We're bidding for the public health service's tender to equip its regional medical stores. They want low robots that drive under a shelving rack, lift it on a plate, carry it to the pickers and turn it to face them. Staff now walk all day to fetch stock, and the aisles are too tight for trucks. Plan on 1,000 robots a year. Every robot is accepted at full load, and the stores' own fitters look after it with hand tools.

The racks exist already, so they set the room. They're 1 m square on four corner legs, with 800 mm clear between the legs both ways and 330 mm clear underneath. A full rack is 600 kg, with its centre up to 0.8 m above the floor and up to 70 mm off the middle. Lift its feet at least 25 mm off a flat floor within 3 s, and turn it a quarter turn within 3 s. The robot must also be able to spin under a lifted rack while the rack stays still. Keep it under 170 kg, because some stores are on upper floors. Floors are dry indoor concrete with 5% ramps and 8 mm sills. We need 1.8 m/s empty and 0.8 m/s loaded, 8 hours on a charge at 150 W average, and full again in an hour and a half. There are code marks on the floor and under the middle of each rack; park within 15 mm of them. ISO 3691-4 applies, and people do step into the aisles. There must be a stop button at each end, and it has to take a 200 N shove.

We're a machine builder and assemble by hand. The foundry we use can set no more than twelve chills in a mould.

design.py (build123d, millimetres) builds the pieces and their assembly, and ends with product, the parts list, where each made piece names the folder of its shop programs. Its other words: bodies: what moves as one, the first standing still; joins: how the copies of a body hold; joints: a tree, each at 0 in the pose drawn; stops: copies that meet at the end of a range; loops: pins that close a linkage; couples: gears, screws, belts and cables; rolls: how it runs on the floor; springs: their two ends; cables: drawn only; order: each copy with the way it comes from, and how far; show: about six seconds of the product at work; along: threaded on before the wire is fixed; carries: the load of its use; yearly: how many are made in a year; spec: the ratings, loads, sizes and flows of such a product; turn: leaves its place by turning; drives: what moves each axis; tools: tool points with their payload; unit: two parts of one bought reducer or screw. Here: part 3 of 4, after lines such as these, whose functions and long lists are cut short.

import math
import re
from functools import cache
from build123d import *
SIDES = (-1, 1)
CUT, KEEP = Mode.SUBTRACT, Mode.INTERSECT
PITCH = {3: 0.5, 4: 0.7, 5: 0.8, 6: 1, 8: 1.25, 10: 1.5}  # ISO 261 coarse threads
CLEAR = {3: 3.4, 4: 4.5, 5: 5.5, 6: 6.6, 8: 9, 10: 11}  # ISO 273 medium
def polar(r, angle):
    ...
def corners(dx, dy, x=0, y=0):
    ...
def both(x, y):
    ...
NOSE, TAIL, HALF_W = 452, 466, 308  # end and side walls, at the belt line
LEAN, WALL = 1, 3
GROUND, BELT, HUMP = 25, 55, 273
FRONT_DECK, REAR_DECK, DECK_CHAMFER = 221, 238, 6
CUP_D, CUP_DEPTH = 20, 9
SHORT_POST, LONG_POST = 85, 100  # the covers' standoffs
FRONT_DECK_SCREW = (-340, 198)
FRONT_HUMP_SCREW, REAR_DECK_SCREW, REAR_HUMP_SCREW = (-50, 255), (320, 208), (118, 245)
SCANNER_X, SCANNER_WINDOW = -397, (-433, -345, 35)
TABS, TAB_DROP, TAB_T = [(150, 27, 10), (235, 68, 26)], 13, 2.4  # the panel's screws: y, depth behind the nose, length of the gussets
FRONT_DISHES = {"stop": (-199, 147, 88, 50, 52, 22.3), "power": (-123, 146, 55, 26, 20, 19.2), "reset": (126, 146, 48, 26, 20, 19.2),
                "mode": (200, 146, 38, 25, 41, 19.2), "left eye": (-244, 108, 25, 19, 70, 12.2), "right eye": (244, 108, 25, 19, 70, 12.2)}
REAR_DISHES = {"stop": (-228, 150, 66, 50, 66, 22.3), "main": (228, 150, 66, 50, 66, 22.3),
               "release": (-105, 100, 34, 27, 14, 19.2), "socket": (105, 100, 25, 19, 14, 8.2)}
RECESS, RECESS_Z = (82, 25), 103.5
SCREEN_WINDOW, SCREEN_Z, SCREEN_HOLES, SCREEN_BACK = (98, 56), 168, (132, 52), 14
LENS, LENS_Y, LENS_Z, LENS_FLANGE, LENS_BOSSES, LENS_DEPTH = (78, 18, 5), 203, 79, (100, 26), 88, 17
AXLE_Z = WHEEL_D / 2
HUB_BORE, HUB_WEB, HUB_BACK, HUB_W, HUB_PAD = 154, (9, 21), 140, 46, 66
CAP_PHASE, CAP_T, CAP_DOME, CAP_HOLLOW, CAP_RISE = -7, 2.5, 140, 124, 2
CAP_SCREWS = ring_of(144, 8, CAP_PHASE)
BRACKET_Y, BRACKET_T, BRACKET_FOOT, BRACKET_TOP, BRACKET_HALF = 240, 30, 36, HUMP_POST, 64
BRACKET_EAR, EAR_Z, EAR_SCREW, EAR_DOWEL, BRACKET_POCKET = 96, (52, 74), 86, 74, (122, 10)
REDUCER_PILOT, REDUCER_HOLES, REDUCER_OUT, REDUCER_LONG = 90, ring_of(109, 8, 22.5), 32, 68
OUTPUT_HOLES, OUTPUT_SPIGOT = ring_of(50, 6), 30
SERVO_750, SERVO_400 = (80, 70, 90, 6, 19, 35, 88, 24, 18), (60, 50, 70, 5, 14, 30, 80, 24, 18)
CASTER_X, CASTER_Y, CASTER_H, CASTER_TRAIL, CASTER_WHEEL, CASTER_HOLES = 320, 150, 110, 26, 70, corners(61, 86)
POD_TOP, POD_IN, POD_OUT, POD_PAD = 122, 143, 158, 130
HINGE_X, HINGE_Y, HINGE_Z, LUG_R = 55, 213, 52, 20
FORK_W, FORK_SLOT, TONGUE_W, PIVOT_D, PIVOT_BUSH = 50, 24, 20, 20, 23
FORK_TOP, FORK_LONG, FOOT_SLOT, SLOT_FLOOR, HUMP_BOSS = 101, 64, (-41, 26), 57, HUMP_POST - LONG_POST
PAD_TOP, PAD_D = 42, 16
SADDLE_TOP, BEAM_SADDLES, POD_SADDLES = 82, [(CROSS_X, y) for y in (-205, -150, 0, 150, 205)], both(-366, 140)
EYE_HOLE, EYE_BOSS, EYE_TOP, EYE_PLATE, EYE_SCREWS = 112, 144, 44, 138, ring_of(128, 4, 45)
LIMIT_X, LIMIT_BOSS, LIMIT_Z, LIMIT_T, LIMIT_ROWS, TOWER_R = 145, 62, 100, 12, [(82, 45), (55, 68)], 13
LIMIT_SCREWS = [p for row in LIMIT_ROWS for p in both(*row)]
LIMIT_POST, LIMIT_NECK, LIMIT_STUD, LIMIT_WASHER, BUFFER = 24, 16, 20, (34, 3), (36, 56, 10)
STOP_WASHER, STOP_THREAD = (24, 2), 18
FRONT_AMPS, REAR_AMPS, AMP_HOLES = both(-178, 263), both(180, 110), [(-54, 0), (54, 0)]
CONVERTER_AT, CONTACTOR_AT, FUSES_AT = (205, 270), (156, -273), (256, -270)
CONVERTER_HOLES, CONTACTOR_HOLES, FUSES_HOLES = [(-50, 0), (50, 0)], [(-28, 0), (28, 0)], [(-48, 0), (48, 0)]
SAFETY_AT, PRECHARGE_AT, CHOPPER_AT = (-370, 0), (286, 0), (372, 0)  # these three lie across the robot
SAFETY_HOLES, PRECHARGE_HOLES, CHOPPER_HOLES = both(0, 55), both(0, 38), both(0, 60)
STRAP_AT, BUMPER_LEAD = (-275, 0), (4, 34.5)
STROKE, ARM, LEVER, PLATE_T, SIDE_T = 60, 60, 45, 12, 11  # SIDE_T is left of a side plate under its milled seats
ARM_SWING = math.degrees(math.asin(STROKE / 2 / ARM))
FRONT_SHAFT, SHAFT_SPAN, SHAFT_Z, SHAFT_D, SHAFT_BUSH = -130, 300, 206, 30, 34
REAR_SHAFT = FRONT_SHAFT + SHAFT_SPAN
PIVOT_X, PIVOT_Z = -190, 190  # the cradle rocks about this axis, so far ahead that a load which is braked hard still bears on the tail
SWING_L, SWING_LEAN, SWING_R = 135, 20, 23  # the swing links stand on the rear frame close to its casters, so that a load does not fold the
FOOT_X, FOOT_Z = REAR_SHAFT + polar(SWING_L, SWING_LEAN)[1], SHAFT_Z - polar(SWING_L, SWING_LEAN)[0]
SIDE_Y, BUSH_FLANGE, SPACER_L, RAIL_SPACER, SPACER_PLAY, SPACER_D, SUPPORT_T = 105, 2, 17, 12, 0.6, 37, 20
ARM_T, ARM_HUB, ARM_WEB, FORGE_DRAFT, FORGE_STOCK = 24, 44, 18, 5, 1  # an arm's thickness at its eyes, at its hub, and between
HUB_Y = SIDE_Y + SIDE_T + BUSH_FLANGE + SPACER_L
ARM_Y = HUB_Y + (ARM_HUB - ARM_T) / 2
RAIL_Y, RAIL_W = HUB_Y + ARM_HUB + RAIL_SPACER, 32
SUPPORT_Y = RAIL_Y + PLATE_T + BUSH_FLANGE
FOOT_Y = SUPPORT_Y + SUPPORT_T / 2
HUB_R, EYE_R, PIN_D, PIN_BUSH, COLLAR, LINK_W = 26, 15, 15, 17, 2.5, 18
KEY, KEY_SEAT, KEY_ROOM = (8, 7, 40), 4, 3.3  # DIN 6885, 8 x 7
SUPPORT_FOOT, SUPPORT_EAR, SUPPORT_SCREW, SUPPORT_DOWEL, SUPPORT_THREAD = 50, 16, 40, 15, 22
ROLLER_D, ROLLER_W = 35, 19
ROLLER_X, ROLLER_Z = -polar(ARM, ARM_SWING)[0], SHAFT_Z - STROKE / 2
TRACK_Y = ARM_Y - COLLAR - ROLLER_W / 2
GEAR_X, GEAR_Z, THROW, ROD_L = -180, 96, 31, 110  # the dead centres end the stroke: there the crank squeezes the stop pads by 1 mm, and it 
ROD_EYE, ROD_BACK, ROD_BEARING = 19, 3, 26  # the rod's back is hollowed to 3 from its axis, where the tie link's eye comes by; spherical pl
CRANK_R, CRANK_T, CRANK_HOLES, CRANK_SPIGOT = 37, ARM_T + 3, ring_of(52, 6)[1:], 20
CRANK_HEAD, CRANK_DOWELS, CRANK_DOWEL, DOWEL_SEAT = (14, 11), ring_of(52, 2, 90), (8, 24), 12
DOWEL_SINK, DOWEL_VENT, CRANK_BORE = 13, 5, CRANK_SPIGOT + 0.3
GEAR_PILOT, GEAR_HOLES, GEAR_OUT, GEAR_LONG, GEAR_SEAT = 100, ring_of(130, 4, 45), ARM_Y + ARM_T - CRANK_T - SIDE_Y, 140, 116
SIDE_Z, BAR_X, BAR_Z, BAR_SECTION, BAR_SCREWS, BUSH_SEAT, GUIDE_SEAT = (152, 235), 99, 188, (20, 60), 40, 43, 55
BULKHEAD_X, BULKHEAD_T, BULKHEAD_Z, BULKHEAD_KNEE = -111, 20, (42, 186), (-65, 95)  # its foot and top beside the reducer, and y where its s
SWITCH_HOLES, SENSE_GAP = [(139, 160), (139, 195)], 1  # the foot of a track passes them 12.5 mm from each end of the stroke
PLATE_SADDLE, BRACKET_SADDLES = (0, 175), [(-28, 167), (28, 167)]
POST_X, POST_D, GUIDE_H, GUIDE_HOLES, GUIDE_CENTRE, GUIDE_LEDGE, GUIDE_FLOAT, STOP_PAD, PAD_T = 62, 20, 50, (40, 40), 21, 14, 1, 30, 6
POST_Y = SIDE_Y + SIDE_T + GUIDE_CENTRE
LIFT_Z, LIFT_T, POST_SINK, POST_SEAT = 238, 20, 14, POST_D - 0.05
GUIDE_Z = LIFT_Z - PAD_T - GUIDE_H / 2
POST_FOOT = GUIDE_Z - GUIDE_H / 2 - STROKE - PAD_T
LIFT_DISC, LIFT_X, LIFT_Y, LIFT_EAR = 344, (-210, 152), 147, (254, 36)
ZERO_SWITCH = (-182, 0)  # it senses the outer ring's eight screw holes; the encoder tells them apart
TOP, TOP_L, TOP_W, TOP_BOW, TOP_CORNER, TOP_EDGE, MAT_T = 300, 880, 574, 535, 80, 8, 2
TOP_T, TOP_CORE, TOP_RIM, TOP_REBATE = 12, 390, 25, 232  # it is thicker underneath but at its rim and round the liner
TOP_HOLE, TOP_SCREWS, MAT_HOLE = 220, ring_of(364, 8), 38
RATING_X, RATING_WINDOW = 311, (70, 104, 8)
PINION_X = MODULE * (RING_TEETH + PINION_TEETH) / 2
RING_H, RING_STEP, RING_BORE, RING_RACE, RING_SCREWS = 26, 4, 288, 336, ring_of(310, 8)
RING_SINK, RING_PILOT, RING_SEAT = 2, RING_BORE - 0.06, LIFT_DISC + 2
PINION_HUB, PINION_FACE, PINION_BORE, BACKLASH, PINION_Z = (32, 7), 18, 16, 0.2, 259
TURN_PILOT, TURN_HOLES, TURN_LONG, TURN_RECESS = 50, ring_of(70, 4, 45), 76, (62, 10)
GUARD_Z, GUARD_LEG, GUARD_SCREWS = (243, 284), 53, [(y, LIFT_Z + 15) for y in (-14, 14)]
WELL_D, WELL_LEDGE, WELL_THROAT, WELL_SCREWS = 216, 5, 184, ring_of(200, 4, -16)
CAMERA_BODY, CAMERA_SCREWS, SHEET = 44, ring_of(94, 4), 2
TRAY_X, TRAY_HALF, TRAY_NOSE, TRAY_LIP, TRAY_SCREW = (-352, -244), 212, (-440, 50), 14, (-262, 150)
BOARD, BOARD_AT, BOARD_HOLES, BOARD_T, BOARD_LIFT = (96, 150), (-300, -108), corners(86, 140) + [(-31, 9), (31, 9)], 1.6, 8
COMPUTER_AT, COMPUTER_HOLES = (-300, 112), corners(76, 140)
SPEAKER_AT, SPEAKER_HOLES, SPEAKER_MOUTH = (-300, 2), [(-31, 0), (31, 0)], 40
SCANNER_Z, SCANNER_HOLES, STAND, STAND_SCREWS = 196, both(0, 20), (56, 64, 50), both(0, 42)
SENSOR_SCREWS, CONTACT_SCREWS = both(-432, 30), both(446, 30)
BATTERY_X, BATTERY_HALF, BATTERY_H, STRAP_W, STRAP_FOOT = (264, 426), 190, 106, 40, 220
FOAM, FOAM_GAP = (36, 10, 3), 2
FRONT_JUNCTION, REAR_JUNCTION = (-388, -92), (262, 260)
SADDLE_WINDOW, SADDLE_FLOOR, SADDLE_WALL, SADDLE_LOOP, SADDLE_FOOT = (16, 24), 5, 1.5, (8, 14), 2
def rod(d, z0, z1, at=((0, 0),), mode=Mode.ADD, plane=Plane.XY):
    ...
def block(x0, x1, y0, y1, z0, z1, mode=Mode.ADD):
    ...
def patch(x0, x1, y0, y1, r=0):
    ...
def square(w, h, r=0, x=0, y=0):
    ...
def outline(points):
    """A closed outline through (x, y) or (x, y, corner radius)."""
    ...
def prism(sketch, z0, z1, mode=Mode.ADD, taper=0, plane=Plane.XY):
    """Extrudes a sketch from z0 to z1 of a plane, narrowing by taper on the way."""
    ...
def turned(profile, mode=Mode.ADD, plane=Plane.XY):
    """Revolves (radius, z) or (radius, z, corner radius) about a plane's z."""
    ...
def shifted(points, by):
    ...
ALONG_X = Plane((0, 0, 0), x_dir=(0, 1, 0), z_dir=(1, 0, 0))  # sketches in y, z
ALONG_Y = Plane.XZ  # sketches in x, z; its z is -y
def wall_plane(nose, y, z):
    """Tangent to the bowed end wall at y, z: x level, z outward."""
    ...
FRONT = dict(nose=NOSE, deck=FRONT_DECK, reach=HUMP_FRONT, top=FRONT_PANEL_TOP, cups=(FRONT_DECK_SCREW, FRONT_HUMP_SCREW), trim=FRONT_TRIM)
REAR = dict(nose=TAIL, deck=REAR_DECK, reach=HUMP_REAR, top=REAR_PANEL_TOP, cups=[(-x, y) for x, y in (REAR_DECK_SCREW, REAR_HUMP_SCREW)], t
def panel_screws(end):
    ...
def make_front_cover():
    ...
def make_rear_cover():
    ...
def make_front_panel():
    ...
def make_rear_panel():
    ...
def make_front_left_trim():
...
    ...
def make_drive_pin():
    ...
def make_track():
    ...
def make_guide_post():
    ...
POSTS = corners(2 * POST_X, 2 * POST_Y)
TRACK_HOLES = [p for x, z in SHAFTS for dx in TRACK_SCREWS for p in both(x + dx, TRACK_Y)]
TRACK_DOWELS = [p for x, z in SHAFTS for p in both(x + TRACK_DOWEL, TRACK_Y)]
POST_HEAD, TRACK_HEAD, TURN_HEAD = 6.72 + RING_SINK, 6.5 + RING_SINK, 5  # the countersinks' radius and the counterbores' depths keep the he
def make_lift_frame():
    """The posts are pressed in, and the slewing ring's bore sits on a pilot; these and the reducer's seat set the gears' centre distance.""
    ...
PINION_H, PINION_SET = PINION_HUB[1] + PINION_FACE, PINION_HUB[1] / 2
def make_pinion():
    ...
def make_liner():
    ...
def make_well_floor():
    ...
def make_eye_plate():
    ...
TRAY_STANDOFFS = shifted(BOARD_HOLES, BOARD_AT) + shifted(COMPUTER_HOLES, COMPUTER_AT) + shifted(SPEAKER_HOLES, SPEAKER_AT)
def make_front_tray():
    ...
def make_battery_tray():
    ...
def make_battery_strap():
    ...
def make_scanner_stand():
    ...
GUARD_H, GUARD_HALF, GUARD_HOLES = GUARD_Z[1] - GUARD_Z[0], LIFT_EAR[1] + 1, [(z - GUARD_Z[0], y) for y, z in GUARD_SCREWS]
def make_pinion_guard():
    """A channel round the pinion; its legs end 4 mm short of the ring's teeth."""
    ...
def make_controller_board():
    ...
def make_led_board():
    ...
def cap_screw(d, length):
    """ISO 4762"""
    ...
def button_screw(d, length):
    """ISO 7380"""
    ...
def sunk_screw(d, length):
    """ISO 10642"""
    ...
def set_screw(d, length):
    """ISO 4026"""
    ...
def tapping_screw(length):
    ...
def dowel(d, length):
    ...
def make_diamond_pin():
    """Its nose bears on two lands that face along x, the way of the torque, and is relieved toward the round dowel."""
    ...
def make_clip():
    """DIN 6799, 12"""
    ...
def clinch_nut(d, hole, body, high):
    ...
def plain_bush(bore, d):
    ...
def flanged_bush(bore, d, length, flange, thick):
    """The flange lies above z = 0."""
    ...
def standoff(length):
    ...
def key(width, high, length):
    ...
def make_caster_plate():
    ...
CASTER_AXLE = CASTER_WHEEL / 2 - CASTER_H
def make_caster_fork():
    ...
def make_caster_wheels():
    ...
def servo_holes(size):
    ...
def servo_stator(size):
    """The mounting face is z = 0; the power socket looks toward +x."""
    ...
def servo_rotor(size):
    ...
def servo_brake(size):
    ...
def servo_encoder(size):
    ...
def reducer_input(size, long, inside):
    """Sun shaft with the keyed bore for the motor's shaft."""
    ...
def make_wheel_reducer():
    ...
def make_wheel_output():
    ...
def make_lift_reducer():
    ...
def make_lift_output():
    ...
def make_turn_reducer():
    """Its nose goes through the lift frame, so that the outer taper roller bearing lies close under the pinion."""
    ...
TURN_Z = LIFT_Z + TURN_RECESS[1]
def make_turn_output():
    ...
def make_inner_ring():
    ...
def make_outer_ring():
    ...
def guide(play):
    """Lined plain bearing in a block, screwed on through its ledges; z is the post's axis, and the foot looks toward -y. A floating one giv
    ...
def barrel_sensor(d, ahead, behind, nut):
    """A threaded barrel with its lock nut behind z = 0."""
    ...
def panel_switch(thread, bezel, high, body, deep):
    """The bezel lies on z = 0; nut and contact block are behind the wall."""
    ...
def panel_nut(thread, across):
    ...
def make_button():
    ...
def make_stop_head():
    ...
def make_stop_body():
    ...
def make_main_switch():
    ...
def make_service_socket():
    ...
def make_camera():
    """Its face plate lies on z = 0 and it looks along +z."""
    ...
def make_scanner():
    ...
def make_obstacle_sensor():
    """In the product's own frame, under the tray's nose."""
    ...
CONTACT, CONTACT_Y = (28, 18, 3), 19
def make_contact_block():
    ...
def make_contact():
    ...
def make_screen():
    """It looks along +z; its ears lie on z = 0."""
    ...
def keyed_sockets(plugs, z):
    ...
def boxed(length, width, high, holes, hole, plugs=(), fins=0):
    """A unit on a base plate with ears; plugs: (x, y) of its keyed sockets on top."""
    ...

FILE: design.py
AMP_H, AMP_PLUGS = 34, {name: (18 * k - 36, -22) for k, name in enumerate(("power", "motor", "encoder", "bus in", "bus out"))} | {"safety": (0, -7)}
COMPUTER_H, ANTENNAS, SMA = 44, [(-50, -11), (50, -11)], 6.35
COMPUTER_PLUGS = {name: (20 * k - 50, -30) for k, name in enumerate(("controller", "speaker", "scanner", "rack camera", "floor camera", "obstacles"))}
UNIT_H, CONVERTER_PLUGS = 30, {"in": (25, -16), "out": (-25, -16)}
FUSES_PLUGS = {name: (21 * (k // 3 - 1.5), 18 * (k % 3) - 18)
               for k, name in enumerate(("to contactor", "from contactor", "drive 1", "drive 2", "drive 3", "drive 4", "converter", "minus", "precharge", "plus", "chopper"))}
SAFETY_PLUGS = {name: (19 * k - 38, -12) for k, name in enumerate(("board", "contactor", "front bumper", "rear bumper", "scanner"))} | {"drive 1": (-38, 12), "drive 2": (38, 12)}
PRECHARGE_PLUGS, CHOPPER_PLUGS = {name: (20 * k - 20, 0) for k, name in enumerate(("link", "coil out", "coil in"))}, {"link": (-40, -22)}
JUNCTION_H, JUNCTION_PLUGS = 12, [(19 * (k // 3 - 1), 16 * (k % 3 - 1)) for k in range(9)]


def make_amplifier():
    return boxed(98, 64, AMP_H, AMP_HOLES, CLEAR[4], AMP_PLUGS.values(), 5)


def make_converter():
    return boxed(90, 50, UNIT_H, CONVERTER_HOLES, CLEAR[4], CONVERTER_PLUGS.values(), 5)


def make_fuse_block():
    return boxed(86, 50, UNIT_H, FUSES_HOLES, CLEAR[4], FUSES_PLUGS.values())


def lengthwise(holes):
    return [(y, x) for x, y in holes]


def make_safety_controller():
    return boxed(100, 56, UNIT_H, lengthwise(SAFETY_HOLES), CLEAR[4], SAFETY_PLUGS.values())


def make_precharge():
    return boxed(66, 40, UNIT_H, lengthwise(PRECHARGE_HOLES), CLEAR[4], PRECHARGE_PLUGS.values())


def make_chopper():
    return boxed(110, 70, UNIT_H, lengthwise(CHOPPER_HOLES), CLEAR[4], CHOPPER_PLUGS.values(), 9)


def make_junction():
    """The leads of a shell end here, so that it comes off with one plug."""
    with BuildPart() as part:
        prism(square(60, 50, 4), 0, JUNCTION_H)
        keyed_sockets(JUNCTION_PLUGS, JUNCTION_H)
    return part.part


def make_rating_plate():
    with BuildPart() as part:
        prism(square(*[size - 1 for size in RATING_WINDOW]), 0, 1)
    return part.part


def make_computer():
    with BuildPart() as part:
        add(boxed(130, 90, COMPUTER_H, lengthwise(COMPUTER_HOLES), CLEAR[3], COMPUTER_PLUGS.values(), 9))
        rod(SMA, COMPUTER_H, COMPUTER_H + 6, ANTENNAS)
    return part.part


def make_antenna():
    with BuildPart() as part:
        turned([(0, 7), (SMA / 2, 7), (SMA / 2, 0), (5, 0), (5, 10), (4, 12), (3.5, 34, 2), (0, 34)])
    return part.part


def make_contactor():
    with BuildPart() as part:
        prism(square(66, 40, 8), 0, 3)
        rod(40, 3, 52)
        rod(8, 52, 62, both(0, 11))
        block(-18, -10, -5, 5, 52, 58)
        rod(CLEAR[4], 0, 3, CONTACTOR_HOLES, CUT)
    return part.part


def make_speaker():
    with BuildPart() as part:
        prism(square(70, 46, 10), 0, 3)
        turned([(0, 3), (22, 3), (14, 12), (14, 22), (0, 22)])
        turned([(0, 0), (19, 0), (6, 8), (0, 8)], CUT)
        rod(CLEAR[3], 0, 3, SPEAKER_HOLES, CUT)
    return part.part


BATTERY_PLUG_X, BATTERY_PLUGS = 288, {"plus": (-1, 92), "minus": (-1, 68), "charge": (1, 24), "bus": (1, 44), "enable": (-1, 44)}  # side and height


def make_battery():
    with BuildPart() as part:
        prism(patch(*BATTERY_X, -BATTERY_HALF, BATTERY_HALF, 12), 0, BATTERY_H)
        for side, z in BATTERY_PLUGS.values():
            block(BATTERY_PLUG_X - 9, BATTERY_PLUG_X + 9, side * BATTERY_HALF, side * (BATTERY_HALF + 8), z - 7, z + 7)
    return part.part


def make_foam():
    """Drawn free; lips and strap squeeze it by a third."""
    with BuildPart() as part:
        prism(square(*FOAM[:2]), 0, FOAM[2])
    return part.part


def make_saddle():
    """Its screw is at the origin, and the cables run along x through its loop."""
    (wide, high), (x0, x1) = SADDLE_WINDOW, SADDLE_LOOP
    with BuildPart() as part:
        prism(patch(-5, x1, -5, 5, 2), 0, SADDLE_FOOT)
        prism(patch(-wide / 2 - SADDLE_WALL, wide / 2 + SADDLE_WALL, 0, SADDLE_FLOOR + high + SADDLE_WALL, 3), x0, x1, plane=ALONG_X)
        prism(square(wide, high, 1.5, 0, SADDLE_FLOOR + high / 2), x0, x1, CUT, plane=ALONG_X)
        rod(CLEAR[4], 0, SADDLE_FOOT, mode=CUT)
    return part.part


def make_earth_strap():
    with BuildPart() as part:
        prism(outline([(-8, 0), (-8, -2), (9, -2), (38, -GROUND), (40, 1.5 - GROUND), (10, 0)]), -10, 10, plane=ALONG_Y)
        rod(CLEAR[5], -2, 0, mode=CUT)
    return part.part


# ---------------------------------------------------------------- places

FLIP, ABOUT = Rot(180, 0, 0), Rot(0, 0, 180)


def on(base, points, z=0, turn=Location()):
    return [base * Pos(x, y, z) * turn for x, y in points]


def level(points, z, turn=Location()):
    return on(Location(), points, z, turn)


def outward(x, y, z, side):
    """At y from the middle on that side, with z looking outward and y up."""
    return Plane((x, side * y, z), x_dir=(-side, 0, 0), z_dir=(0, side, 0)).location


def inward(x, y, z, side):
    return outward(x, -y, z, -side)


def flat(x, y, z, side, angle=0, thick=PLATE_T):
    """For a plate piece whose inner face is y from the middle; it keeps x and z on both sides."""
    return outward(x, y if side < 0 else -y - thick, z, -1) * Rot(0, 0, angle)


def bearing(a, b):
    return math.degrees(math.atan2(b[1] - a[1], b[0] - a[0]))


def crank_angle(rise):
    """The crank's direction when the lift has risen so far."""
    eye = (FRONT_SHAFT - math.sqrt(ARM ** 2 - (rise - STROKE / 2) ** 2), ROLLER_Z + rise)
    span = math.dist(eye, (GEAR_X, GEAR_Z))
    return bearing((GEAR_X, GEAR_Z), eye) + math.degrees(math.acos((THROW ** 2 + span ** 2 - ROD_L ** 2) / (2 * THROW * span)))


CRANK_PIN = shifted([polar(THROW, crank_angle(0))], (GEAR_X, GEAR_Z))[0]
ROLLERS = [(x + ROLLER_X, ROLLER_Z) for x, z in SHAFTS]
LEVERS = [shifted([polar(LEVER, ARM_SWING - 90)], shaft)[0] for shaft in SHAFTS]
LINK_Y, LIFT_TOP, TRAY_TOP = ARM_Y + ARM_T + COLLAR, LIFT_Z + LIFT_T, POD_TOP + SHEET
RING_Z = LIFT_TOP - RING_SINK
CASTERS = [(x * CASTER_X, y * CASTER_Y) for x in SIDES for y in SIDES]
AXLES = [Plane((0, s * (BRACKET_Y + BRACKET_POCKET[1]), AXLE_Z), x_dir=(-1, 0, 0), z_dir=(0, s, 0)).location for s in SIDES]
WHEELS = [axle * Pos(0, 0, REDUCER_OUT - HUB_WEB[0]) for axle in AXLES]
GEAR = outward(GEAR_X, SIDE_Y, GEAR_Z, -1)
CRANK = GEAR * Rot(0, 0, crank_angle(0))
DIAMOND_PIN, ROUND_PIN = on(CRANK, CRANK_DOWELS, GEAR_OUT + DOWEL_SINK - CRANK_DOWEL[1])
TURN = Pos(PINION_X, 0, TURN_Z)
SERVOS = [axle * Pos(0, 0, -REDUCER_LONG) for axle in AXLES] + [GEAR * Pos(0, 0, -GEAR_LONG)]
TURN_SERVO = TURN * Pos(0, 0, -TURN_LONG) * Rot(0, 0, -90)
TURN_TAIL = TURN_SERVO * Pos(0, 0, -sum(SERVO_400[6:8]))
LIFT_SWITCH, RING_SWITCH = TRACK_Y - PLATE_T / 2 - SIDE_Y - SENSE_GAP, LIFT_T - RING_SINK + RING_STEP - SENSE_GAP  # how far each is screwed in
ARMS = [flat(x, ARM_Y + ARM_T / 2, z, s, ARM_TURN, 0) for x, z in SHAFTS for s in SIDES]
ROLLER_PINS = [inward(x, ARM_Y, z, s) for x, z in ROLLERS for s in SIDES]
LINK_PINS = [inward(x, ARM_Y, z, s) for x, z in LEVERS for s in SIDES] + [inward(CRANK_PIN[0], ARM_Y, CRANK_PIN[1], -1)]
LINK_EYES = [pin * Pos(0, 0, -ARM_T) * FLIP for pin in LINK_PINS + ROLLER_PINS[:1]]
PIVOTS = [(HINGE_X, HINGE_Y, HINGE_Z), (FOOT_X, FOOT_Y, FOOT_Z)]
CRADLE_PINS = [inward(PIVOT_X, SUPPORT_Y, PIVOT_Z, s) for s in SIDES]
RAILS = [flat(FRONT_SHAFT, RAIL_Y, SHAFT_Z, s) for s in SIDES]
SADDLES = ([Pos(x, y, z) * Rot(0, 0, 90 if y > 0 else -90) for points, z in ((BEAM_SADDLES, SADDLE_TOP), (POD_SADDLES, POD_TOP)) for x, y in points]
           + [inward(x, BRACKET_Y, z, s) * Rot(0, 0, 180 * (s * x < 0)) for s in SIDES for x, z in BRACKET_SADDLES] + [inward(PLATE_SADDLE[0], SIDE_Y, PLATE_SADDLE[1], 1)])
GUIDES = [Pos(x, y, GUIDE_Z) * Rot(0, 0, 180 * (y < 0)) for x, y in POSTS]
CAMERAS = [Pos(0, 0, LIFT_Z + WELL_LEDGE + SHEET), Pos(0, 0, EYE_TOP) * FLIP]
ENDS = [(Location(), FRONT), (ABOUT, REAR)]
LENSES = [turn * wall_plane(end["nose"], s * LENS_Y, LENS_Z).location for turn, end in ENDS for s in SIDES]
LED_BOARDS = [lens * Pos(0, 0, -LENS_DEPTH - BOARD_T) * Rot(0, 0, 180 * (k % 2)) for k, lens in enumerate(LENSES)]  # plugs outboard
CUPS = [turn * place for turn, end in ENDS for (x, y), top in zip(end["cups"], (end["deck"], HUMP)) for place in level(both(x, y), top - CUP_DEPTH)]
AMPS = [Pos(x, y, PAD_TOP) * Rot(0, 0, 180 * (y < 0)) for x, y in FRONT_AMPS + REAR_AMPS]
GUARD = Plane((LIFT_EAR[0] + SHEET, 0, GUARD_Z[0]), x_dir=(0, 0, 1), z_dir=(-1, 0, 0)).location
FOAMS = [place for s in SIDES for place in (Pos(REAR_DECK_SCREW[0], s * (BATTERY_HALF - 15), TRAY_TOP + BATTERY_H), outward(REAR_DECK_SCREW[0], BATTERY_HALF, TRAY_TOP + BATTERY_H - 15, s),
                                            *[Plane((x, s * 100, TRAY_TOP + 8), x_dir=(0, 1, 0), z_dir=(way, 0, 0)).location for x, way in zip(BATTERY_X, SIDES)])]
BOARD_Z = POD_TOP + BOARD_LIFT
COMPUTER, SAFETY, PRECHARGE, CHOPPER = [Pos(x, y, z) * Rot(0, 0, 90) for (x, y), z in ((COMPUTER_AT, BOARD_Z), (SAFETY_AT, PAD_TOP), (PRECHARGE_AT, PAD_TOP), (CHOPPER_AT, PAD_TOP))]
JUNCTIONS = [Pos(*FRONT_JUNCTION, FRONT_DECK - WALL) * FLIP, Pos(*REAR_JUNCTION, REAR_DECK - WALL) * FLIP]


def facing(turn, nose, y, z, depth):
    """Behind an end's face by depth, with z looking out of that end."""
    return turn * Plane((depth - nose, y, z), x_dir=(0, -1, 0), z_dir=(-1, 0, 0)).location


SEATS = {name: facing(Location(), NOSE, y, z, depth) for name, (y, z, rim, floor, depth, hole) in FRONT_DISHES.items()}
SEATS |= {"rear " + name: facing(ABOUT, TAIL, y, z, depth) for name, (y, z, rim, floor, depth, hole) in REAR_DISHES.items()}
STOPS, BUTTONS, EYES = [[SEATS[name] for name in names] for names in (("stop", "rear stop"), ("power", "reset", "mode", "rear release"), ("left eye", "right eye"))]
SCREEN = facing(ABOUT, TAIL, 0, SCREEN_Z, SCREEN_BACK)
BEHIND = Pos(0, 0, -WALL) * FLIP


def copies(piece, places):
    return [place * piece for place in places]


if __name__ == "__main__":
    assembly = Compound(children=[
        Location() * make_main_frame(),  # Main frame-1
        ABOUT * make_rear_frame(),  # Rear frame-1
        *copies(make_pivot_pin(), [outward(x, y, z, s) for x, y, z in PIVOTS for s in SIDES]),  # Pivot pin
        *copies(flanged_bush(PIVOT_D, PIVOT_BUSH, 21.5, 30, 1.5), [outward(x, y + TONGUE_W / 2, z, s) for x, y, z in PIVOTS for s in SIDES]),  # Pivot bush
        *copies(set_screw(6, 12), level(HINGE_SETS, HINGE_Z + 20.5) + on(ABOUT, FOOT_SETS[::-1], FOOT_Z + 20.5)),  # Pivot set screw
        Pos(LIMIT_X, 0, LIMIT_SEAT) * make_limiter_post(),  # Limiter post-1
        Pos(LIMIT_X, 0, LIMIT_Z + LIMIT_T) * make_limiter_spring(),  # Limiter spring-1
        Pos(LIMIT_X, 0, BUFFER_SEAT) * tube(*BUFFER),  # Limiter buffer-1
        Pos(0, 0, LIMIT_Z) * make_limiter_plate(),  # Limiter plate-1
        *copies(tube(CLEAR[10], *LIMIT_WASHER), [Pos(LIMIT_X, 0, z) for z in (LIMIT_SEAT + POST_END, ANVIL_TOP)]),  # Limiter washer
        *copies(cap_screw(10, 30), level(LIMIT_SCREWS, LIMIT_Z + LIMIT_T) + [Pos(LIMIT_X, 0, LIMIT_SEAT + POST_END + LIMIT_WASHER[1])]),  # Limiter screw
        *copies(tube(8.4, *STOP_WASHER), level(POSTS, POST_FOOT, FLIP)),  # Stop washer
        *copies(cap_screw(8, 16), level(POSTS, POST_FOOT - STOP_WASHER[1], FLIP)),  # Stop screw
        *copies(make_caster_plate(), level(CASTERS, CASTER_H)),  # Caster plate
        *copies(make_caster_fork(), level(CASTERS, CASTER_H)),  # Caster fork
        *copies(make_caster_wheels(), level(CASTERS, CASTER_H, Pos(CASTER_TRAIL, 0, CASTER_AXLE) * Rot(90, 0, 0))),  # Caster wheels
        *copies(cap_screw(8, 16), [p for centre in CASTERS for p in level(shifted(CASTER_HOLES, centre), CASTER_H - 5, FLIP)]),  # Caster screw
        Pos(*STRAP_AT, GROUND) * make_earth_strap(),  # Earthing strap-1
        Pos(*STRAP_AT, GROUND - 2) * FLIP * button_screw(5, 12),  # Earthing screw-1

        *copies(make_drive_bracket(), [inward(0, BRACKET_Y + BRACKET_T, AXLE_Z, s) for s in SIDES]),  # Drive bracket
        *copies(cap_screw(10, 45), level(BRACKET_HOLES, EAR_Z[1])),  # Bracket screw
        *copies(dowel(6, 20), level(BRACKET_DOWELS, EAR_Z[0] - 11) + level(SUPPORT_DOWELS, POD_TOP - 11) + level(TRACK_DOWELS, LIFT_Z + 11, FLIP) + [inward(x, SIDE_Y + 11, z, -1) for x, z in BULKHEAD_PINS]),  # Dowel
        *copies(make_wheel_reducer(), AXLES),  # Wheel reducer
        *copies(make_wheel_output(), AXLES),  # Wheel reducer output
        *copies(reducer_input(SERVO_750, REDUCER_LONG, -20), AXLES),  # Wheel reducer sun
        *copies(cap_screw(5, 20), [p for axle in AXLES for p in on(axle, REDUCER_HOLES, -8, FLIP)]),  # Reducer screw
        *copies(servo_stator(SERVO_750), SERVOS),  # Servo stator
        *copies(servo_rotor(SERVO_750), SERVOS),  # Servo rotor
        *copies(servo_brake(SERVO_750), [servo * Pos(0, 0, -sum(SERVO_750[6:8])) for servo in SERVOS]),  # Servo brake
        *copies(servo_encoder(SERVO_750), [servo * Pos(0, 0, -sum(SERVO_750[6:8])) for servo in SERVOS]),  # Servo encoder
        *copies(cap_screw(6, 20), [p for servo in SERVOS for p in on(servo, servo_holes(SERVO_750), -8, FLIP)]),  # Servo screw
        *copies(make_hub(), WHEELS),  # Wheel hub
        *copies(make_tyre(), WHEELS),  # Tyre
        *copies(cap_screw(6, 20), [p for wheel in WHEELS for p in on(wheel, OUTPUT_HOLES, HUB_WEB[1])]),  # Hub screw
        *copies(make_wheel_cap(), [wheel * Pos(0, 0, HUB_W) for wheel in WHEELS]),  # Wheel cap
        *copies(button_screw(4, 10), [p for wheel in WHEELS for p in on(wheel, CAP_SCREWS, HUB_W + CAP_T)]),  # Wheel cap screw

        *copies(make_support(), [pin * Pos(0, 0, -SUPPORT_T) for pin in CRADLE_PINS]),  # Lift support
        *copies(cap_screw(10, 35), level(SUPPORT_HOLES, POD_TOP + SUPPORT_EAR)),  # Support screw
        *copies(make_cradle_pin(), CRADLE_PINS),  # Cradle pin
        *copies(make_rail(), RAILS),  # Rail
        *copies(plain_bush(PIVOT_D, PIVOT_BUSH), [rail * Pos(*RAIL_PIVOT) for rail in RAILS]),  # Cradle bush
        *copies(plain_bush(SHAFT_D, SHAFT_BUSH), [p for rail in RAILS for p in on(rail, RAIL_SHAFTS)]),  # Rail bush
        *copies(make_swing_link(), [outward(FOOT_X, SUPPORT_Y, FOOT_Z, s) * Rot(0, 0, 90 - s * SWING_LEAN) for s in SIDES]),  # Swing link
        outward(0, SIDE_Y, 0, -1) * make_gear_plate(),  # Left side plate-1
        outward(0, SIDE_Y, 0, 1) * make_switch_plate(),  # Right side plate-1
        ALONG_X.offset(BULKHEAD_X - BULKHEAD_T / 2).location * make_bulkhead(),  # Bulkhead-1
        *copies(cap_screw(8, 30), [outward(x, SIDE_Y + PLATE_T, z, s) for s in SIDES for x, z in BULKHEAD_HOLES[s]]),  # Bulkhead screw
        outward(BAR_X, 0, BAR_Z, -1) * make_tie_bar(),  # Tie bar-1
        *copies(sunk_screw(8, 30), [outward(x, SIDE_Y + PLATE_T, z, s) for s in SIDES for x, z in BAR_HOLES]),  # Tie bar screw
        *copies(flanged_bush(SHAFT_D, SHAFT_BUSH, 16, 42, BUSH_FLANGE), [outward(x, SIDE_Y + SIDE_T, z, s) for s in SIDES for x, z in SHAFTS] + [inward(REAR_SHAFT, SUPPORT_Y, SHAFT_Z, s) for s in SIDES]),  # Shaft bush
        outward(FRONT_SHAFT, 0, SHAFT_Z, -1) * Rot(0, 0, ARM_TURN) * make_front_shaft(),  # Front cross shaft-1
        outward(REAR_SHAFT, 0, SHAFT_Z, -1) * Rot(0, 0, ARM_TURN) * make_cross_shaft(),  # Cross shaft-1
        *copies(make_spacer(), [outward(x, HUB_Y - SPACER_L + SPACER_PLAY / 2, z, s) for x, z in SHAFTS for s in SIDES]),  # Spacer
        *copies(make_rail_spacer(), [outward(x, HUB_Y + ARM_HUB + SPACER_PLAY / 2, z, s) for x, z in SHAFTS for s in SIDES]),  # Rail spacer
        *copies(make_lift_arm(), ARMS),  # Lift arm
        *copies(key(*KEY), [arm * Pos(SHAFT_D / 2 - KEY_SEAT, 0, 0) for arm in ARMS]),  # Key
        *copies(set_screw(5, 8), [arm * Pos(HUB_R, 0, 0) * Rot(0, 90, 0) for arm in ARMS]),  # Arm set screw
        ROLLER_PINS[0] * make_drive_pin(),  # Drive pin-1
        *copies(make_roller_pin(), ROLLER_PINS[1:]),  # Roller pin
        *copies(make_link_pin(), LINK_PINS),  # Link pin
        *copies(tube(PIN_D, ROLLER_D, ROLLER_W), [p * Pos(0, 0, COLLAR) for p in ROLLER_PINS]),  # Track roller
        *copies(make_clip(), [p * Pos(0, 0, ROLLER_CLIP) for p in ROLLER_PINS] + [p * Pos(0, 0, -ARM_T - LINK_CLIP) for p in LINK_EYES]),  # Clip
        *copies(tube(PIN_D, 28, COLLAR), LINK_EYES),  # Rod washer
        *copies(plain_bush(PIN_D, PIN_BUSH), [p * Pos(0, 0, COLLAR) for p in LINK_EYES[:4]]),  # Link bush
        *copies(tube(PIN_D + 0.01, ROD_BEARING, PLATE_T), [p * Pos(0, 0, COLLAR) for p in LINK_EYES[4:]]),  # Rod bearing
        *copies(make_tie_link(), [flat(LEVERS[0][0], LINK_Y, LEVERS[0][1], s) for s in SIDES]),  # Tie link
        flat(CRANK_PIN[0], LINK_Y, CRANK_PIN[1], -1, bearing(CRANK_PIN, ROLLERS[0])) * make_con_rod(),  # Connecting rod-1
        CRANK * Pos(0, 0, GEAR_OUT) * make_crank(),  # Crank-1
        *copies(cap_screw(8, 30), on(CRANK, CRANK_HOLES, GEAR_OUT + CRANK_T - CRANK_HEAD[1])),  # Crank screw
        ROUND_PIN * dowel(*CRANK_DOWEL),  # Crank dowel-1
        DIAMOND_PIN * make_diamond_pin(),  # Crank diamond pin-1
        GEAR * make_lift_reducer(),  # Lift reducer-1
        CRANK * make_lift_output(),  # Lift reducer output-1
        GEAR * reducer_input(SERVO_750, GEAR_LONG, -40),  # Lift reducer sun-1
        *copies(cap_screw(8, 25), on(GEAR, GEAR_HOLES, PLATE_T)),  # Lift reducer screw
        *copies(guide(0), GUIDES[0::2]),  # Guide
        *copies(guide(GUIDE_FLOAT), GUIDES[1::2]),  # Floating guide
        *copies(cap_screw(6, 45), [outward(x, POST_Y + GUIDE_LEDGE, z, s) for s in SIDES for x, z in GUIDE_SCREWS]),  # Guide screw
        *copies(barrel_sensor(8, LIFT_SWITCH, 16, 15), [outward(x, SIDE_Y, z, 1) for x, z in SWITCH_HOLES]),  # Lift switch
        *copies(make_guide_post(), level(POSTS, POST_FOOT)),  # Guide post
        *copies(tube(POST_D - 0.5, STOP_PAD, PAD_T), level(POSTS, LIFT_Z - PAD_T) + level(POSTS, POST_FOOT)),  # Stop pad
        *copies(make_track(), [flat(x, TRACK_Y - PLATE_T / 2, ROLLER_Z, s) for x, z in SHAFTS for s in SIDES]),  # Track
        Pos(0, 0, LIFT_Z) * make_lift_frame(),  # Lift frame-1

        *copies(sunk_screw(6, 20), level(POSTS, RING_Z)),  # Post screw
        *copies(cap_screw(6, 25), level(TRACK_HOLES, LIFT_TOP - TRACK_HEAD)),  # Track screw

        Pos(0, 0, RING_Z) * make_inner_ring(),  # Slewing inner ring-1
        Pos(0, 0, RING_Z) * make_outer_ring(),  # Slewing outer ring-1
        *copies(cap_screw(8, 35), level(RING_SCREWS, RING_Z + RING_H - 9)),  # Ring screw
        TURN * make_turn_reducer(),  # Turn reducer-1
        TURN * make_turn_output(),  # Turn reducer output-1
        TURN_SERVO * Pos(0, 0, TURN_LONG) * reducer_input(SERVO_400, TURN_LONG, -30),  # Turn reducer sun-1
        *copies(cap_screw(5, 16), level(shifted(TURN_HOLES, (PINION_X, 0)), LIFT_TOP - TURN_HEAD)),  # Turn reducer screw
        TURN_SERVO * servo_stator(SERVO_400),  # Turn stator-1
        TURN_SERVO * servo_rotor(SERVO_400),  # Turn rotor-1
        TURN_TAIL * servo_brake(SERVO_400),  # Turn brake-1
        TURN_TAIL * servo_encoder(SERVO_400),  # Turn encoder-1
        *copies(cap_screw(5, 20), on(TURN_SERVO, servo_holes(SERVO_400), -8, FLIP)),  # Turn servo screw
        Pos(PINION_X, 0, PINION_Z) * make_pinion(),  # Pinion-1
        Pos(PINION_X + PINION_HUB[0] / 2, 0, PINION_Z + PINION_SET) * Rot(0, 90, 0) * set_screw(4, 6),  # Pinion set screw-1
        GUARD * make_pinion_guard(),  # Pinion guard-1
        *copies(button_screw(4, 8), on(GUARD, GUARD_HOLES, 0, FLIP)),  # Guard screw
        Pos(*ZERO_SWITCH, LIFT_Z) * barrel_sensor(8, RING_SWITCH, 14, 15),  # Zero switch-1
        Pos(0, 0, LIFT_TOP) * make_liner(),  # Well liner-1
        Pos(0, 0, LIFT_Z + WELL_LEDGE) * make_well_floor(),  # Well floor-1
        *copies(button_screw(4, 8), level(WELL_SCREWS, LIFT_Z + WELL_LEDGE + SHEET)),  # Well screw
        Pos(0, 0, EYE_TOP) * make_eye_plate(),  # Floor camera plate-1
        *copies(button_screw(4, 10), level(EYE_SCREWS, EYE_TOP + SHEET)),  # Camera plate screw
        *copies(make_camera(), CAMERAS),  # Camera
        *copies(tube(52, 78, 2), [camera * Pos(0, 0, 1.5) for camera in CAMERAS]),  # Ring light
        *copies(clinch_nut(3, 4.2, 6.35, 1.5), [p for camera in CAMERAS for p in on(camera, CAMERA_SCREWS, -SHEET, FLIP)]),  # Camera nut
        *copies(button_screw(3, 6), [p for camera in CAMERAS for p in on(camera, CAMERA_SCREWS, 1.5)]),  # Camera screw
        Pos(0, 0, TOP - MAT_T - TOP_T) * make_top_plate(),  # Top plate-1
        Pos(0, 0, TOP - MAT_T) * make_mat(),  # Mat-1
        Pos(RATING_X, 0, TOP - MAT_T) * make_rating_plate(),  # Rating plate-1
        *copies(sunk_screw(10, 30), level(TOP_SCREWS, TOP - MAT_T)),  # Plate screw

        *copies(make_amplifier(), AMPS),  # Servo drive
        Pos(*CONVERTER_AT, PAD_TOP) * make_converter(),  # Converter-1
        Pos(*CONTACTOR_AT, PAD_TOP) * make_contactor(),  # Contactor-1
        Pos(*FUSES_AT, PAD_TOP) * make_fuse_block(),  # Fuse block-1
        SAFETY * make_safety_controller(),  # Safety controller-1
        PRECHARGE * make_precharge(),  # Precharge module-1
        CHOPPER * make_chopper(),  # Brake chopper-1
        *copies(button_screw(4, 12), level(FRONT_PADS, PAD_TOP + 3) + on(ABOUT, REAR_PADS, PAD_TOP + 3)),  # Unit screw
        *copies(make_saddle(), SADDLES),  # Cable saddle
        *copies(button_screw(4, 8), [saddle * Pos(0, 0, SADDLE_FOOT) for saddle in SADDLES]),  # Saddle screw
        Pos(0, 0, POD_TOP) * make_front_tray(),  # Electronics tray-1
        *copies(button_screw(5, 12), level(both(*TRAY_SCREW), TRAY_TOP)),  # Tray screw
        *copies(tube(3, 4.2, BOARD_LIFT), level(TRAY_STANDOFFS, POD_TOP)),  # Tray standoff
        Pos(*BOARD_AT, BOARD_Z) * make_controller_board(),  # Controller board-1
        *copies(cap_screw(3, 6), level(TRAY_STANDOFFS[:6], BOARD_Z + BOARD_T)),  # Board screw
        COMPUTER * make_computer(),  # Computer-1
        *copies(make_antenna(), on(COMPUTER, ANTENNAS, COMPUTER_H)),  # Antenna
        Pos(*SPEAKER_AT, BOARD_Z) * make_speaker(),  # Speaker-1
        *copies(button_screw(3, 8), level(TRAY_STANDOFFS[6:], BOARD_Z + 3)),  # Computer screw
        Pos(SCANNER_X, 0, TRAY_TOP) * make_scanner_stand(),  # Scanner stand-1
        *copies(clinch_nut(4, 5.4, 7.9, 2), level(shifted(STAND_SCREWS, (SCANNER_X, 0)), POD_TOP, FLIP)),  # Stand nut
        *copies(cap_screw(4, 8), level(shifted(STAND_SCREWS, (SCANNER_X, 0)), TRAY_TOP + SHEET)),  # Stand screw
        Pos(SCANNER_X, 0, SCANNER_Z) * make_scanner(),  # Scanner-1
        Location() * make_obstacle_sensor(),  # Obstacle sensor-1
        *copies(cap_screw(3, 8), level(shifted(SCANNER_HOLES, (SCANNER_X, 0)), SCANNER_Z - SHEET, FLIP) + level(SENSOR_SCREWS, TRAY_TOP)),  # Sensor screw
        Pos(0, 0, POD_TOP) * make_battery_tray(),  # Battery tray-1
        Pos(0, 0, TRAY_TOP) * make_battery(),  # Battery-1
        *copies(make_foam(), FOAMS),  # Battery pad
        Pos(REAR_DECK_SCREW[0], 0, TRAY_TOP) * make_battery_strap(),  # Battery strap-1
        Location() * make_contact_block(),  # Charge block-1
        *copies(make_contact(), level(both(TAIL - 7, CONTACT_Y), RECESS_Z)),  # Charge contact
        *copies(cap_screw(4, 10), level(CONTACT_SCREWS, TRAY_TOP)),  # Charge block screw

        *copies(make_bumper(), [Location(), Pos(TAIL - NOSE) * ABOUT]),  # Bumper
        *copies(standoff(SHORT_POST), level(both(*FRONT_DECK_SCREW), TRAY_TOP) + level(both(*FRONT_HUMP_SCREW), BRACKET_TOP) + level(both(*REAR_HUMP_SCREW), HUMP_BOSS)),  # Short standoff
        *copies(standoff(LONG_POST), level(both(*REAR_DECK_SCREW), TRAY_TOP + SHEET) + level(both(*REAR_HUMP_SCREW), HUMP_BOSS + SHORT_POST)),  # Long standoff
        Location() * make_front_cover(),  # Front cover-1
        ABOUT * make_rear_cover(),  # Rear cover-1
        *copies(tube(6.4, 12, 1.6), CUPS),  # Cover washer
        *copies(button_screw(6, 16), [cup * Pos(0, 0, 1.6) for cup in CUPS]),  # Cover screw
        Location() * make_front_panel(),  # Front panel-1
        ABOUT * make_rear_panel(),  # Rear panel-1
        *copies(tapping_screw(9.5), [facing(turn, end["nose"], y, z, back + TAB_T - 0.3) * FLIP for turn, end in ENDS for y, z, back, gusset in panel_screws(end)]),  # Panel screw
        Location() * make_front_left_trim(),  # Front left side panel-1
        Location() * make_front_right_trim(),  # Front right side panel-1
        ABOUT * make_rear_left_trim(),  # Rear left side panel-1
        ABOUT * make_rear_right_trim(),  # Rear right side panel-1
        *copies(make_lens(), LENSES),  # Light bar lens
        *copies(make_led_board(), LED_BOARDS),  # LED board
        *copies(tapping_screw(9.5), [p for lens in LENSES for p in on(lens, [(s * LENS_BOSSES / 2, 0) for s in SIDES], -LENS_DEPTH - BOARD_T, FLIP)]),  # LED screw
        *copies(make_stop_body(), STOPS),  # Stop switch
        *copies(make_stop_head(), STOPS),  # Stop mushroom
        *copies(tube(22.3, 48, 1), STOPS),  # Stop collar
        SEATS["rear main"] * make_main_switch(),  # Main switch-1
        *copies(panel_nut(22, 31), [seat * BEHIND for seat in STOPS + [SEATS["rear main"]]]),  # Switch nut
        *copies(make_button(), BUTTONS),  # Button
        *copies(panel_nut(19, 25), [seat * BEHIND for seat in BUTTONS]),  # Button nut
        *copies(panel_switch(12, 16, 2, 12, 28), EYES),  # Corner sensor
        *copies(panel_nut(12, 18), [seat * BEHIND for seat in EYES]),  # Corner sensor nut
        SEATS["rear socket"] * make_service_socket(),  # Service socket-1
        SEATS["rear socket"] * BEHIND * panel_nut(8, 13),  # Socket nut-1
        *copies(make_junction(), JUNCTIONS),  # Shell junction
        SCREEN * make_screen(),  # Screen-1
        *copies(tapping_screw(9.5), on(SCREEN, corners(*SCREEN_HOLES), -2, FLIP)),  # Screen screw
    ])


# ---------------------------------------------------------------- product

def made(folder, material, finish, **more):
    return {"folder": folder, "material": material, "finish": finish, **more}


def bought(name, finish=None, grams=None, material=None, threads=None, **more):
    given = {"bought": name, "finish": finish, "grams": grams, "material": material, "threads": threads, **more}
    return {word: value for word, value in given.items() if value is not None}


def threads(d, points, z0, z1, male=False, pitch=None):
    return [{"male": male, "d": d, "pitch": pitch or PITCH[d], "from": [x, y, z0], "to": [x, y, z1]} for x, y in points]


def n(name, *numbers):
    """Copies of a piece by number; a pair is a run from one to the other."""
    return [f"{name}-{k}" for item in numbers or (1,) for k in (range(item[0], item[1] + 1) if isinstance(item, tuple) else (item,))]


def one(*names):
    return [f"{name}-1" for name in names]


def each(k, *names):
    return [f"{name}-{k}" for name in names]


def spot(place, x=0, y=0, z=0):
    return [round(v, 2) for v in (place * Pos(x, y, z)).position]


def way_of(place, x=0, y=0, z=1):
    return [round(v, 4) for v in (place * Pos(x, y, z)).position - place.position]


UP, DOWN, AHEAD, ASTERN, LEFT, RIGHT = [0, 0, 1], [0, 0, -1], [-1, 0, 0], [1, 0, 0], [0, -1, 0], [0, 1, 0]
OUT, IN = {1: LEFT, 2: RIGHT}, {1: RIGHT, 2: LEFT}
AL, ST, PIN_STEEL, BLACK, SILVER, ORIGIN = "aluminium 6061-T6", "structural steel S355", "case-hardening steel 16MnCr5", "#141416 paint", "#c9c9ce paint", [(0, 0)]
WHEEL_GEAR = "planetary reducer size 90, 15:1, sealed flange output, 130 N m"
LIFT_GEAR = "planetary reducer size 115, three stages, 160:1, 260 N m, dowelled flange output in taper roller bearings for 12 kN radial and 440 N m of tilt"
TURN_GEAR = "planetary reducer size 60, 20:1, 40 N m, 16 mm shaft in taper roller bearings for 2.8 kN radial"
BIG_SERVO = "servo motor 48 V 750 W 3000 rpm, 2.39 N m, 80 mm flange, with 24 V spring brake of 3.2 N m and multi-turn safety encoder"
SMALL_SERVO = "servo motor 48 V 400 W 3000 rpm, 1.27 N m, 60 mm flange, with 24 V spring brake of 1.3 N m and multi-turn encoder"
CASTER = "twin-wheel swivel castor, 70 mm polyurethane wheels, 110 high, 250 kg"
SLEW = "four-point slewing ring bearing, sealed, 336 race, 200 outside teeth of module 2"
CAMERA = "wide-angle code-reading camera 24 V 4 W with ring light"
STOP = "emergency stop switch 22 mm, two opening contacts, 24 V 3 A"
CHARGER = "charging contact block 60 V 20 A"
GUIDE_BLOCK = "linear plain bearing block for a 20 mm shaft, lined, four 6.6 through holes, 10 kN static"

pieces = {
    "Main frame": made("main_frame", "aluminium A356", "#232325 paint"),
    "Rear frame": made("rear_frame", "aluminium A356", "#232325 paint"),
    "Pivot pin": made("pivot_pin", PIN_STEEL, "steel"),
    "Limiter post": made("limiter_post", "steel C45", "zinc steel", threads=threads(10, ORIGIN, -3, -LIMIT_STUD, True)),
    "Limiter spring": made("limiter_spring", "spring steel", "blackened steel"),
    "Limiter plate": made("limiter_plate", ST, "zinc steel"),
    "Drive bracket": made("drive_bracket", AL, "aluminium"),
    "Wheel hub": made("wheel_hub", "aluminium A356", "aluminium"),
    "Tyre": made("tyre", "rubber", "#e0711f rubber"),  # cast polyurethane, 90 Shore A
    "Wheel cap": made("wheel_cap", "ABS", "#232022 plastic"),
    "Lift support": made("lift_support", AL, "aluminium"),
    "Cradle pin": made("cradle_pin", PIN_STEEL, "steel"),
    "Rail": made("rail", ST, "zinc steel"),
    "Swing link": made("swing_link", AL, "aluminium"),
    "Left side plate": made("left_side_plate", ST, "zinc steel"),
    "Right side plate": made("right_side_plate", ST, "zinc steel"),
    "Bulkhead": made("bulkhead", AL, "aluminium"),
    "Tie bar": made("tie_bar", AL, "aluminium"),
    "Front cross shaft": made("front_cross_shaft", "steel C45", "blackened steel"),
    "Cross shaft": made("cross_shaft", "steel C45", "blackened steel"),
    "Spacer": made("spacer", "acetal (POM)", "white plastic"),
    "Rail spacer": made("rail_spacer", "acetal (POM)", "white plastic"),
    "Lift arm": made("lift_arm", "alloy steel 42CrMo4", "blackened steel"),
    "Drive pin": made("drive_pin", PIN_STEEL, "steel"),
    "Roller pin": made("roller_pin", PIN_STEEL, "steel"),
    "Link pin": made("link_pin", PIN_STEEL, "steel"),
    "Tie link": made("tie_link", ST, "zinc steel"),
    "Connecting rod": made("connecting_rod", ST, "zinc steel"),
    "Crank": made("crank", "alloy steel 42CrMo4", "blackened steel"),
    "Guide post": made("guide_post", "hardened shaft steel", "steel"),
    "Track": made("track", "wear steel 450 HB", "blackened steel"),
    "Lift frame": made("lift_frame", AL, "black anodised aluminium"),
    "Pinion": made("pinion", PIN_STEEL, "steel"),
    "Pinion guard": made("pinion_guard", "galvanised steel DX51D", "zinc steel"),
    "Well liner": made("well_liner", AL, "#b9c6d0 aluminium"),
    "Well floor": made("well_floor", "stainless steel 304", "#55524f steel"),
    "Floor camera plate": made("floor_camera_plate", "aluminium 5052-H32", "aluminium"),
    "Top plate": made("top_plate", AL, BLACK),
    "Mat": made("mat", "rubber NBR", "#48474a rubber"),
    "Electronics tray": made("electronics_tray", "aluminium 5052-H32", "aluminium"),
    "Scanner stand": made("scanner_stand", "galvanised steel DX51D", "zinc steel"),
    "Battery tray": made("battery_tray", "galvanised steel DX51D", "zinc steel"),
    "Battery strap": made("battery_strap", "galvanised steel DX51D", "zinc steel"),
    "Controller board": made("controller_board", "FR4", "green plastic"),
    "LED board": made("led_board", "FR4", "white plastic"),
    "Front cover": made("front_cover", "ABS", BLACK),
    "Rear cover": made("rear_cover", "ABS", BLACK),
    "Front panel": made("front_panel", "ABS", SILVER),
    "Rear panel": made("rear_panel", "ABS", SILVER),
    "Front left side panel": made("front_left_side_panel", "ABS", "#e4e2ea paint"),
    "Front right side panel": made("front_right_side_panel", "ABS", "#e4e2ea paint"),
    "Rear left side panel": made("rear_left_side_panel", "ABS", SILVER),
    "Rear right side panel": made("rear_right_side_panel", "ABS", SILVER),
    "Light bar lens": made("light_bar_lens", "PC", "#f4fff6 plastic"),

    "Wheel reducer": bought(WHEEL_GEAR, "blackened steel", 2400, "steel", threads(6, servo_holes(SERVO_750), -REDUCER_LONG, 15 - REDUCER_LONG)),
    "Wheel reducer output": bought(WHEEL_GEAR, "steel", 1400, "steel", threads(6, OUTPUT_HOLES, REDUCER_OUT, REDUCER_OUT - 12)),
    "Wheel reducer sun": bought(WHEEL_GEAR, "steel", 200, "steel"),
    "Lift reducer": bought(LIFT_GEAR, "blackened steel", 5600, "steel", threads(6, servo_holes(SERVO_750), -GEAR_LONG, 15 - GEAR_LONG) + threads(8, GEAR_HOLES, 0, -14)),
    "Lift reducer output": bought(LIFT_GEAR, "steel", 2400, "steel", threads(8, CRANK_HOLES, GEAR_OUT, GEAR_OUT - 16)),
    "Lift reducer sun": bought(LIFT_GEAR, "steel", 500, "steel"),
    "Turn reducer": bought(TURN_GEAR, "blackened steel", 900, "steel", threads(5, servo_holes(SERVO_400), -TURN_LONG, 15 - TURN_LONG) + threads(5, TURN_HOLES, 0, -12)),
    "Turn reducer output": bought(TURN_GEAR, "steel", 360, "steel"),
    "Turn reducer sun": bought(TURN_GEAR, "steel", 120, "steel"),
    "Servo stator": bought(BIG_SERVO, "black paint", 1900, "aluminium"),
    "Servo rotor": bought(BIG_SERVO, "steel", 850, "steel"),
    "Servo brake": bought(BIG_SERVO, "zinc steel", 600, "steel"),
    "Servo encoder": bought(BIG_SERVO, "black plastic", 90, "PA6"),
    "Turn stator": bought(SMALL_SERVO, "black paint", 900, "aluminium"),
    "Turn rotor": bought(SMALL_SERVO, "steel", 420, "steel"),
    "Turn brake": bought(SMALL_SERVO, "zinc steel", 350, "steel"),
    "Turn encoder": bought(SMALL_SERVO, "black plastic", 60, "PA6"),
    "Slewing inner ring": bought(SLEW, "steel", 4700, "steel"),
    "Slewing outer ring": bought(SLEW, "steel", 7000, "steel", threads(10, TOP_SCREWS, RING_STEP + RING_H, RING_STEP)),
    "Caster plate": bought(CASTER, "zinc steel", 530, "steel"),
    "Caster fork": bought(CASTER, "zinc steel", 540, "steel"),
    "Caster wheels": bought(CASTER, "#b5441c plastic", 520, "PA6"),
    "Pivot bush": bought("flanged dry bush 20 x 23 x 21.5, PTFE on steel", "bronze", 24, "bronze"),
    "Shaft bush": bought("flanged dry bush 30 x 34 x 16, PTFE on steel", "bronze", 32, "bronze"),
    "Link bush": bought("dry bush 15 x 17 x 12, PTFE on steel", "bronze", 5, "bronze"),
    "Rail bush": bought("dry bush 30 x 34 x 12, PTFE on steel", "bronze", 19, "bronze"),
    "Cradle bush": bought("dry bush 20 x 23 x 12, PTFE on steel", "bronze", 9, "bronze"),
    "Rod bearing": bought("spherical plain bearing GE 15 C, 15 x 26 x 12, maintenance-free, 22 kN", "steel", 27, "steel"),
    "Crank dowel": bought("hardened dowel pin ISO 8734, 8 x 24", "steel", 9, "steel"),
    "Crank diamond pin": bought("hardened diamond locating pin, 8 m6 x 24, nose 8 g6 x 12 with lands of 2.5", "steel", 8, "steel"),
    "Track roller": bought("needle track roller bearing NATR15, 15 x 35 x 19", "steel", 100, "steel"),
    "Guide": bought(GUIDE_BLOCK, "aluminium", 200, "aluminium"),
    "Floating guide": bought(f"floating {GUIDE_BLOCK}", "aluminium", 200, "aluminium"),
    "Stop pad": bought("polyurethane buffer ring 19.5 x 30 x 6, 70 Shore A", "#d9a514 rubber", 3, "rubber"),
    "Limiter buffer": bought("polyurethane buffer ring 36 x 56 x 10, 90 Shore A", "#d9a514 rubber", 17, "rubber"),
    "Stop washer": bought("large washer ISO 7093 M8, 24 x 2", "zinc steel", 6, "steel"),
    "Limiter washer": bought("extra large washer ISO 7094 M10, 34 x 3", "zinc steel", 19, "steel"),
    "Key": bought("parallel key DIN 6885 B 8 x 7 x 40", "steel", 18, "steel"),
    "Clip": bought("DIN6799 12"),
    "Short standoff": bought("hexagon standoff M6 x 85, male and female", "zinc steel", 52, "steel", threads(6, ORIGIN, 0, -12, True) + threads(6, ORIGIN, SHORT_POST, SHORT_POST - 14)),
    "Long standoff": bought("hexagon standoff M6 x 100, male and female", "zinc steel", 62, "steel", threads(6, ORIGIN, 0, -12, True) + threads(6, ORIGIN, LONG_POST, LONG_POST - 14)),
    "Cable saddle": bought("screw-on wire saddle with snap gate, window 16 x 24", "white plastic", 2, "PA6"),
    "Earthing strap": bought("antistatic drag strap", "black rubber", 5, "rubber"),
    "Bumper": bought("safety edge switch profile 15 x 12, normally closed, two channels, self-adhesive, with end caps and lead", "#39393b rubber", 190, "rubber"),
    "Lift switch": bought("inductive proximity switch M8 x 1, 24 V", "steel", 15, "brass", threads(8, ORIGIN, 0, LIFT_SWITCH, True, 1)),
    "Zero switch": bought("inductive proximity switch M8 x 1, 24 V", "steel", 15, "brass", threads(8, ORIGIN, 0, RING_SWITCH, True, 1)),
    "Camera": bought(CAMERA, "#2a2828 paint", 150, "aluminium"),
    "Ring light": bought(CAMERA, "#f0785a plastic", 10, "PC"),
    "Scanner": bought("laser scanner 270 degrees for navigation and obstacles, 24 V 4 W, with 16 field sets on four select inputs and two field outputs", "#1c0d10 plastic", 160, "PC", threads(3, SCANNER_HOLES, 0, 8)),
    "Obstacle sensor": bought("time-of-flight obstacle sensor 24 V 3 W", "#1a1518 plastic", 110, "PC", threads(3, SENSOR_SCREWS, POD_TOP, POD_TOP - 8)),
    "Corner sensor": bought("photoelectric sensor M12 x 1, 24 V", "black plastic", 20, "PA6", threads(12, ORIGIN, 0, -28, True, 1)),
    "Corner sensor nut": bought("sensor nut M12 x 1", "steel", 3, "brass", threads(12, ORIGIN, 0, 3, pitch=1)),
    "Servo drive": bought("servo drive 48 V (75 V at most) 20 A, 60 A peak, CAN, with 24 V feed for logic and brake, two-channel safe torque off, quick stop, and a safety plug with encoder output and brake release input",
                          "#30343a paint", 380, "aluminium"),
    "Converter": bought("DC converter 36 to 75 V in, 24 V 150 W", "aluminium", 320, "aluminium"),
    "Contactor": bought("DC contactor 80 V 150 A, with mirror contact, coil 24 V 3 W with suppressor diode", "black plastic", 300, "PA6"),
    "Fuse block": bought("fuse block 80 V with return bar, fuses 100 A main, 3 x 40 A, 2 x 25 A and 2 x 5 A", "#3a3a3a plastic", 260, "PA6"),
    "Precharge module": bought("precharge module 80 V, 22 ohm, 24 V control, with coil interlock", "#3a3a3a plastic", 120, "PA6"),
    "Brake chopper": bought("brake chopper 60 V with resistor 1.2 ohm, 3 kJ a stop", "aluminium", 520, "aluminium"),
    "Safety controller": bought("two-channel safety controller 24 V 4 W, PL d, with speed monitors for two encoders, test pulses, delayed outputs, field select, reset and contactor monitoring", "#d9b514 plastic", 240, "PA6"),
    "Shell junction": bought("passive junction block 24 V, eight keyed sockets to one of 16 poles, self-adhesive", "black plastic", 45, "PA6"),
    "Rating plate": bought("blank rating plate 69 x 103 x 1, self-adhesive", "#77767a aluminium", 19, "aluminium"),
    "Computer": bought("fanless navigation computer 24 V 25 W with radio and inertial sensor", "#4a4f57 paint", 800, "aluminium", threads(SMA, ANTENNAS, COMPUTER_H, COMPUTER_H + 6, True, 0.7)),
    "Antenna": bought("stub antenna 2.4 and 5 GHz, SMA", "black plastic", 6, "ABS", threads(SMA, ORIGIN, 0, 7, pitch=0.7)),
    "Speaker": bought("speaker 8 ohm 3 W", "black plastic", 45, "ABS"),
    "Battery": bought("battery pack LiFePO4 51.2 V 24 Ah, 150 A peak, with protection board, enable loop, switched charge port, thermistor and keyed plugs", "#2c4f86 paint", 12500, "steel"),
    "Battery pad": bought("self-adhesive foam pad 36 x 10 x 3", "black rubber", 0.3, "foam"),
    "Charge block": bought(CHARGER, "black plastic", 100, "PA6", threads(4, CONTACT_SCREWS, POD_TOP, POD_TOP - 10)),
    "Charge contact": bought(CHARGER, "copper", 14, "copper"),
    "Screen": bought("touch screen 4.3 inch, 24 V 3 W", "#10151c plastic", 170, "ABS"),
    "Stop switch": bought(STOP, "#c4c4c8 plastic", 25, "PA6", threads(22, ORIGIN, 0, -15, True, 1)),
    "Stop mushroom": bought(STOP, "#d81e26 plastic", 7, "PA6"),
    "Stop collar": bought(STOP, "#efd23c plastic", 2, "PA6"),
    "Main switch": bought("rotary control switch 22 mm, 24 V 3 A", "#b01c1c plastic", 30, "PA6", threads(22, ORIGIN, 0, -15, True, 1)),
    "Switch nut": bought("panel nut M22 x 1", "black plastic", 2, "PA6", threads(22, ORIGIN, 0, 3, pitch=1)),
    "Button": bought("lit push button switch 19 mm, two closing contacts, 24 V 3 A", "chrome", 22, "stainless steel", threads(19, ORIGIN, 0, -15, True, 1)),
    "Button nut": bought("panel nut M19 x 1", "steel", 4, "brass", threads(19, ORIGIN, 0, 3, pitch=1)),
    "Service socket": bought("JACK 5.5x2.1"),
    "Socket nut": bought("panel nut M8 x 1", "steel", 1, "brass", threads(8, ORIGIN, 0, 3, pitch=1)),
    "Well screw": bought("ISO7380 M4x8", "zinc steel"),
    "Camera nut": bought("CLINCH M3", "steel", material="hardened stainless steel A286"),  # the kind for stainless sheet
    "Camera screw": bought("ISO7380 M3x6", "zinc steel"),
    "Wheel cap screw": bought("ISO7380 M4x10", "blackened steel"),
    "Plate screw": bought("ISO10642 M10x30", "zinc steel"),
    "Cover screw": bought("ISO7380 M6x16", "blackened steel"),
    "Cover washer": bought("ISO7089 M6", "blackened steel"),
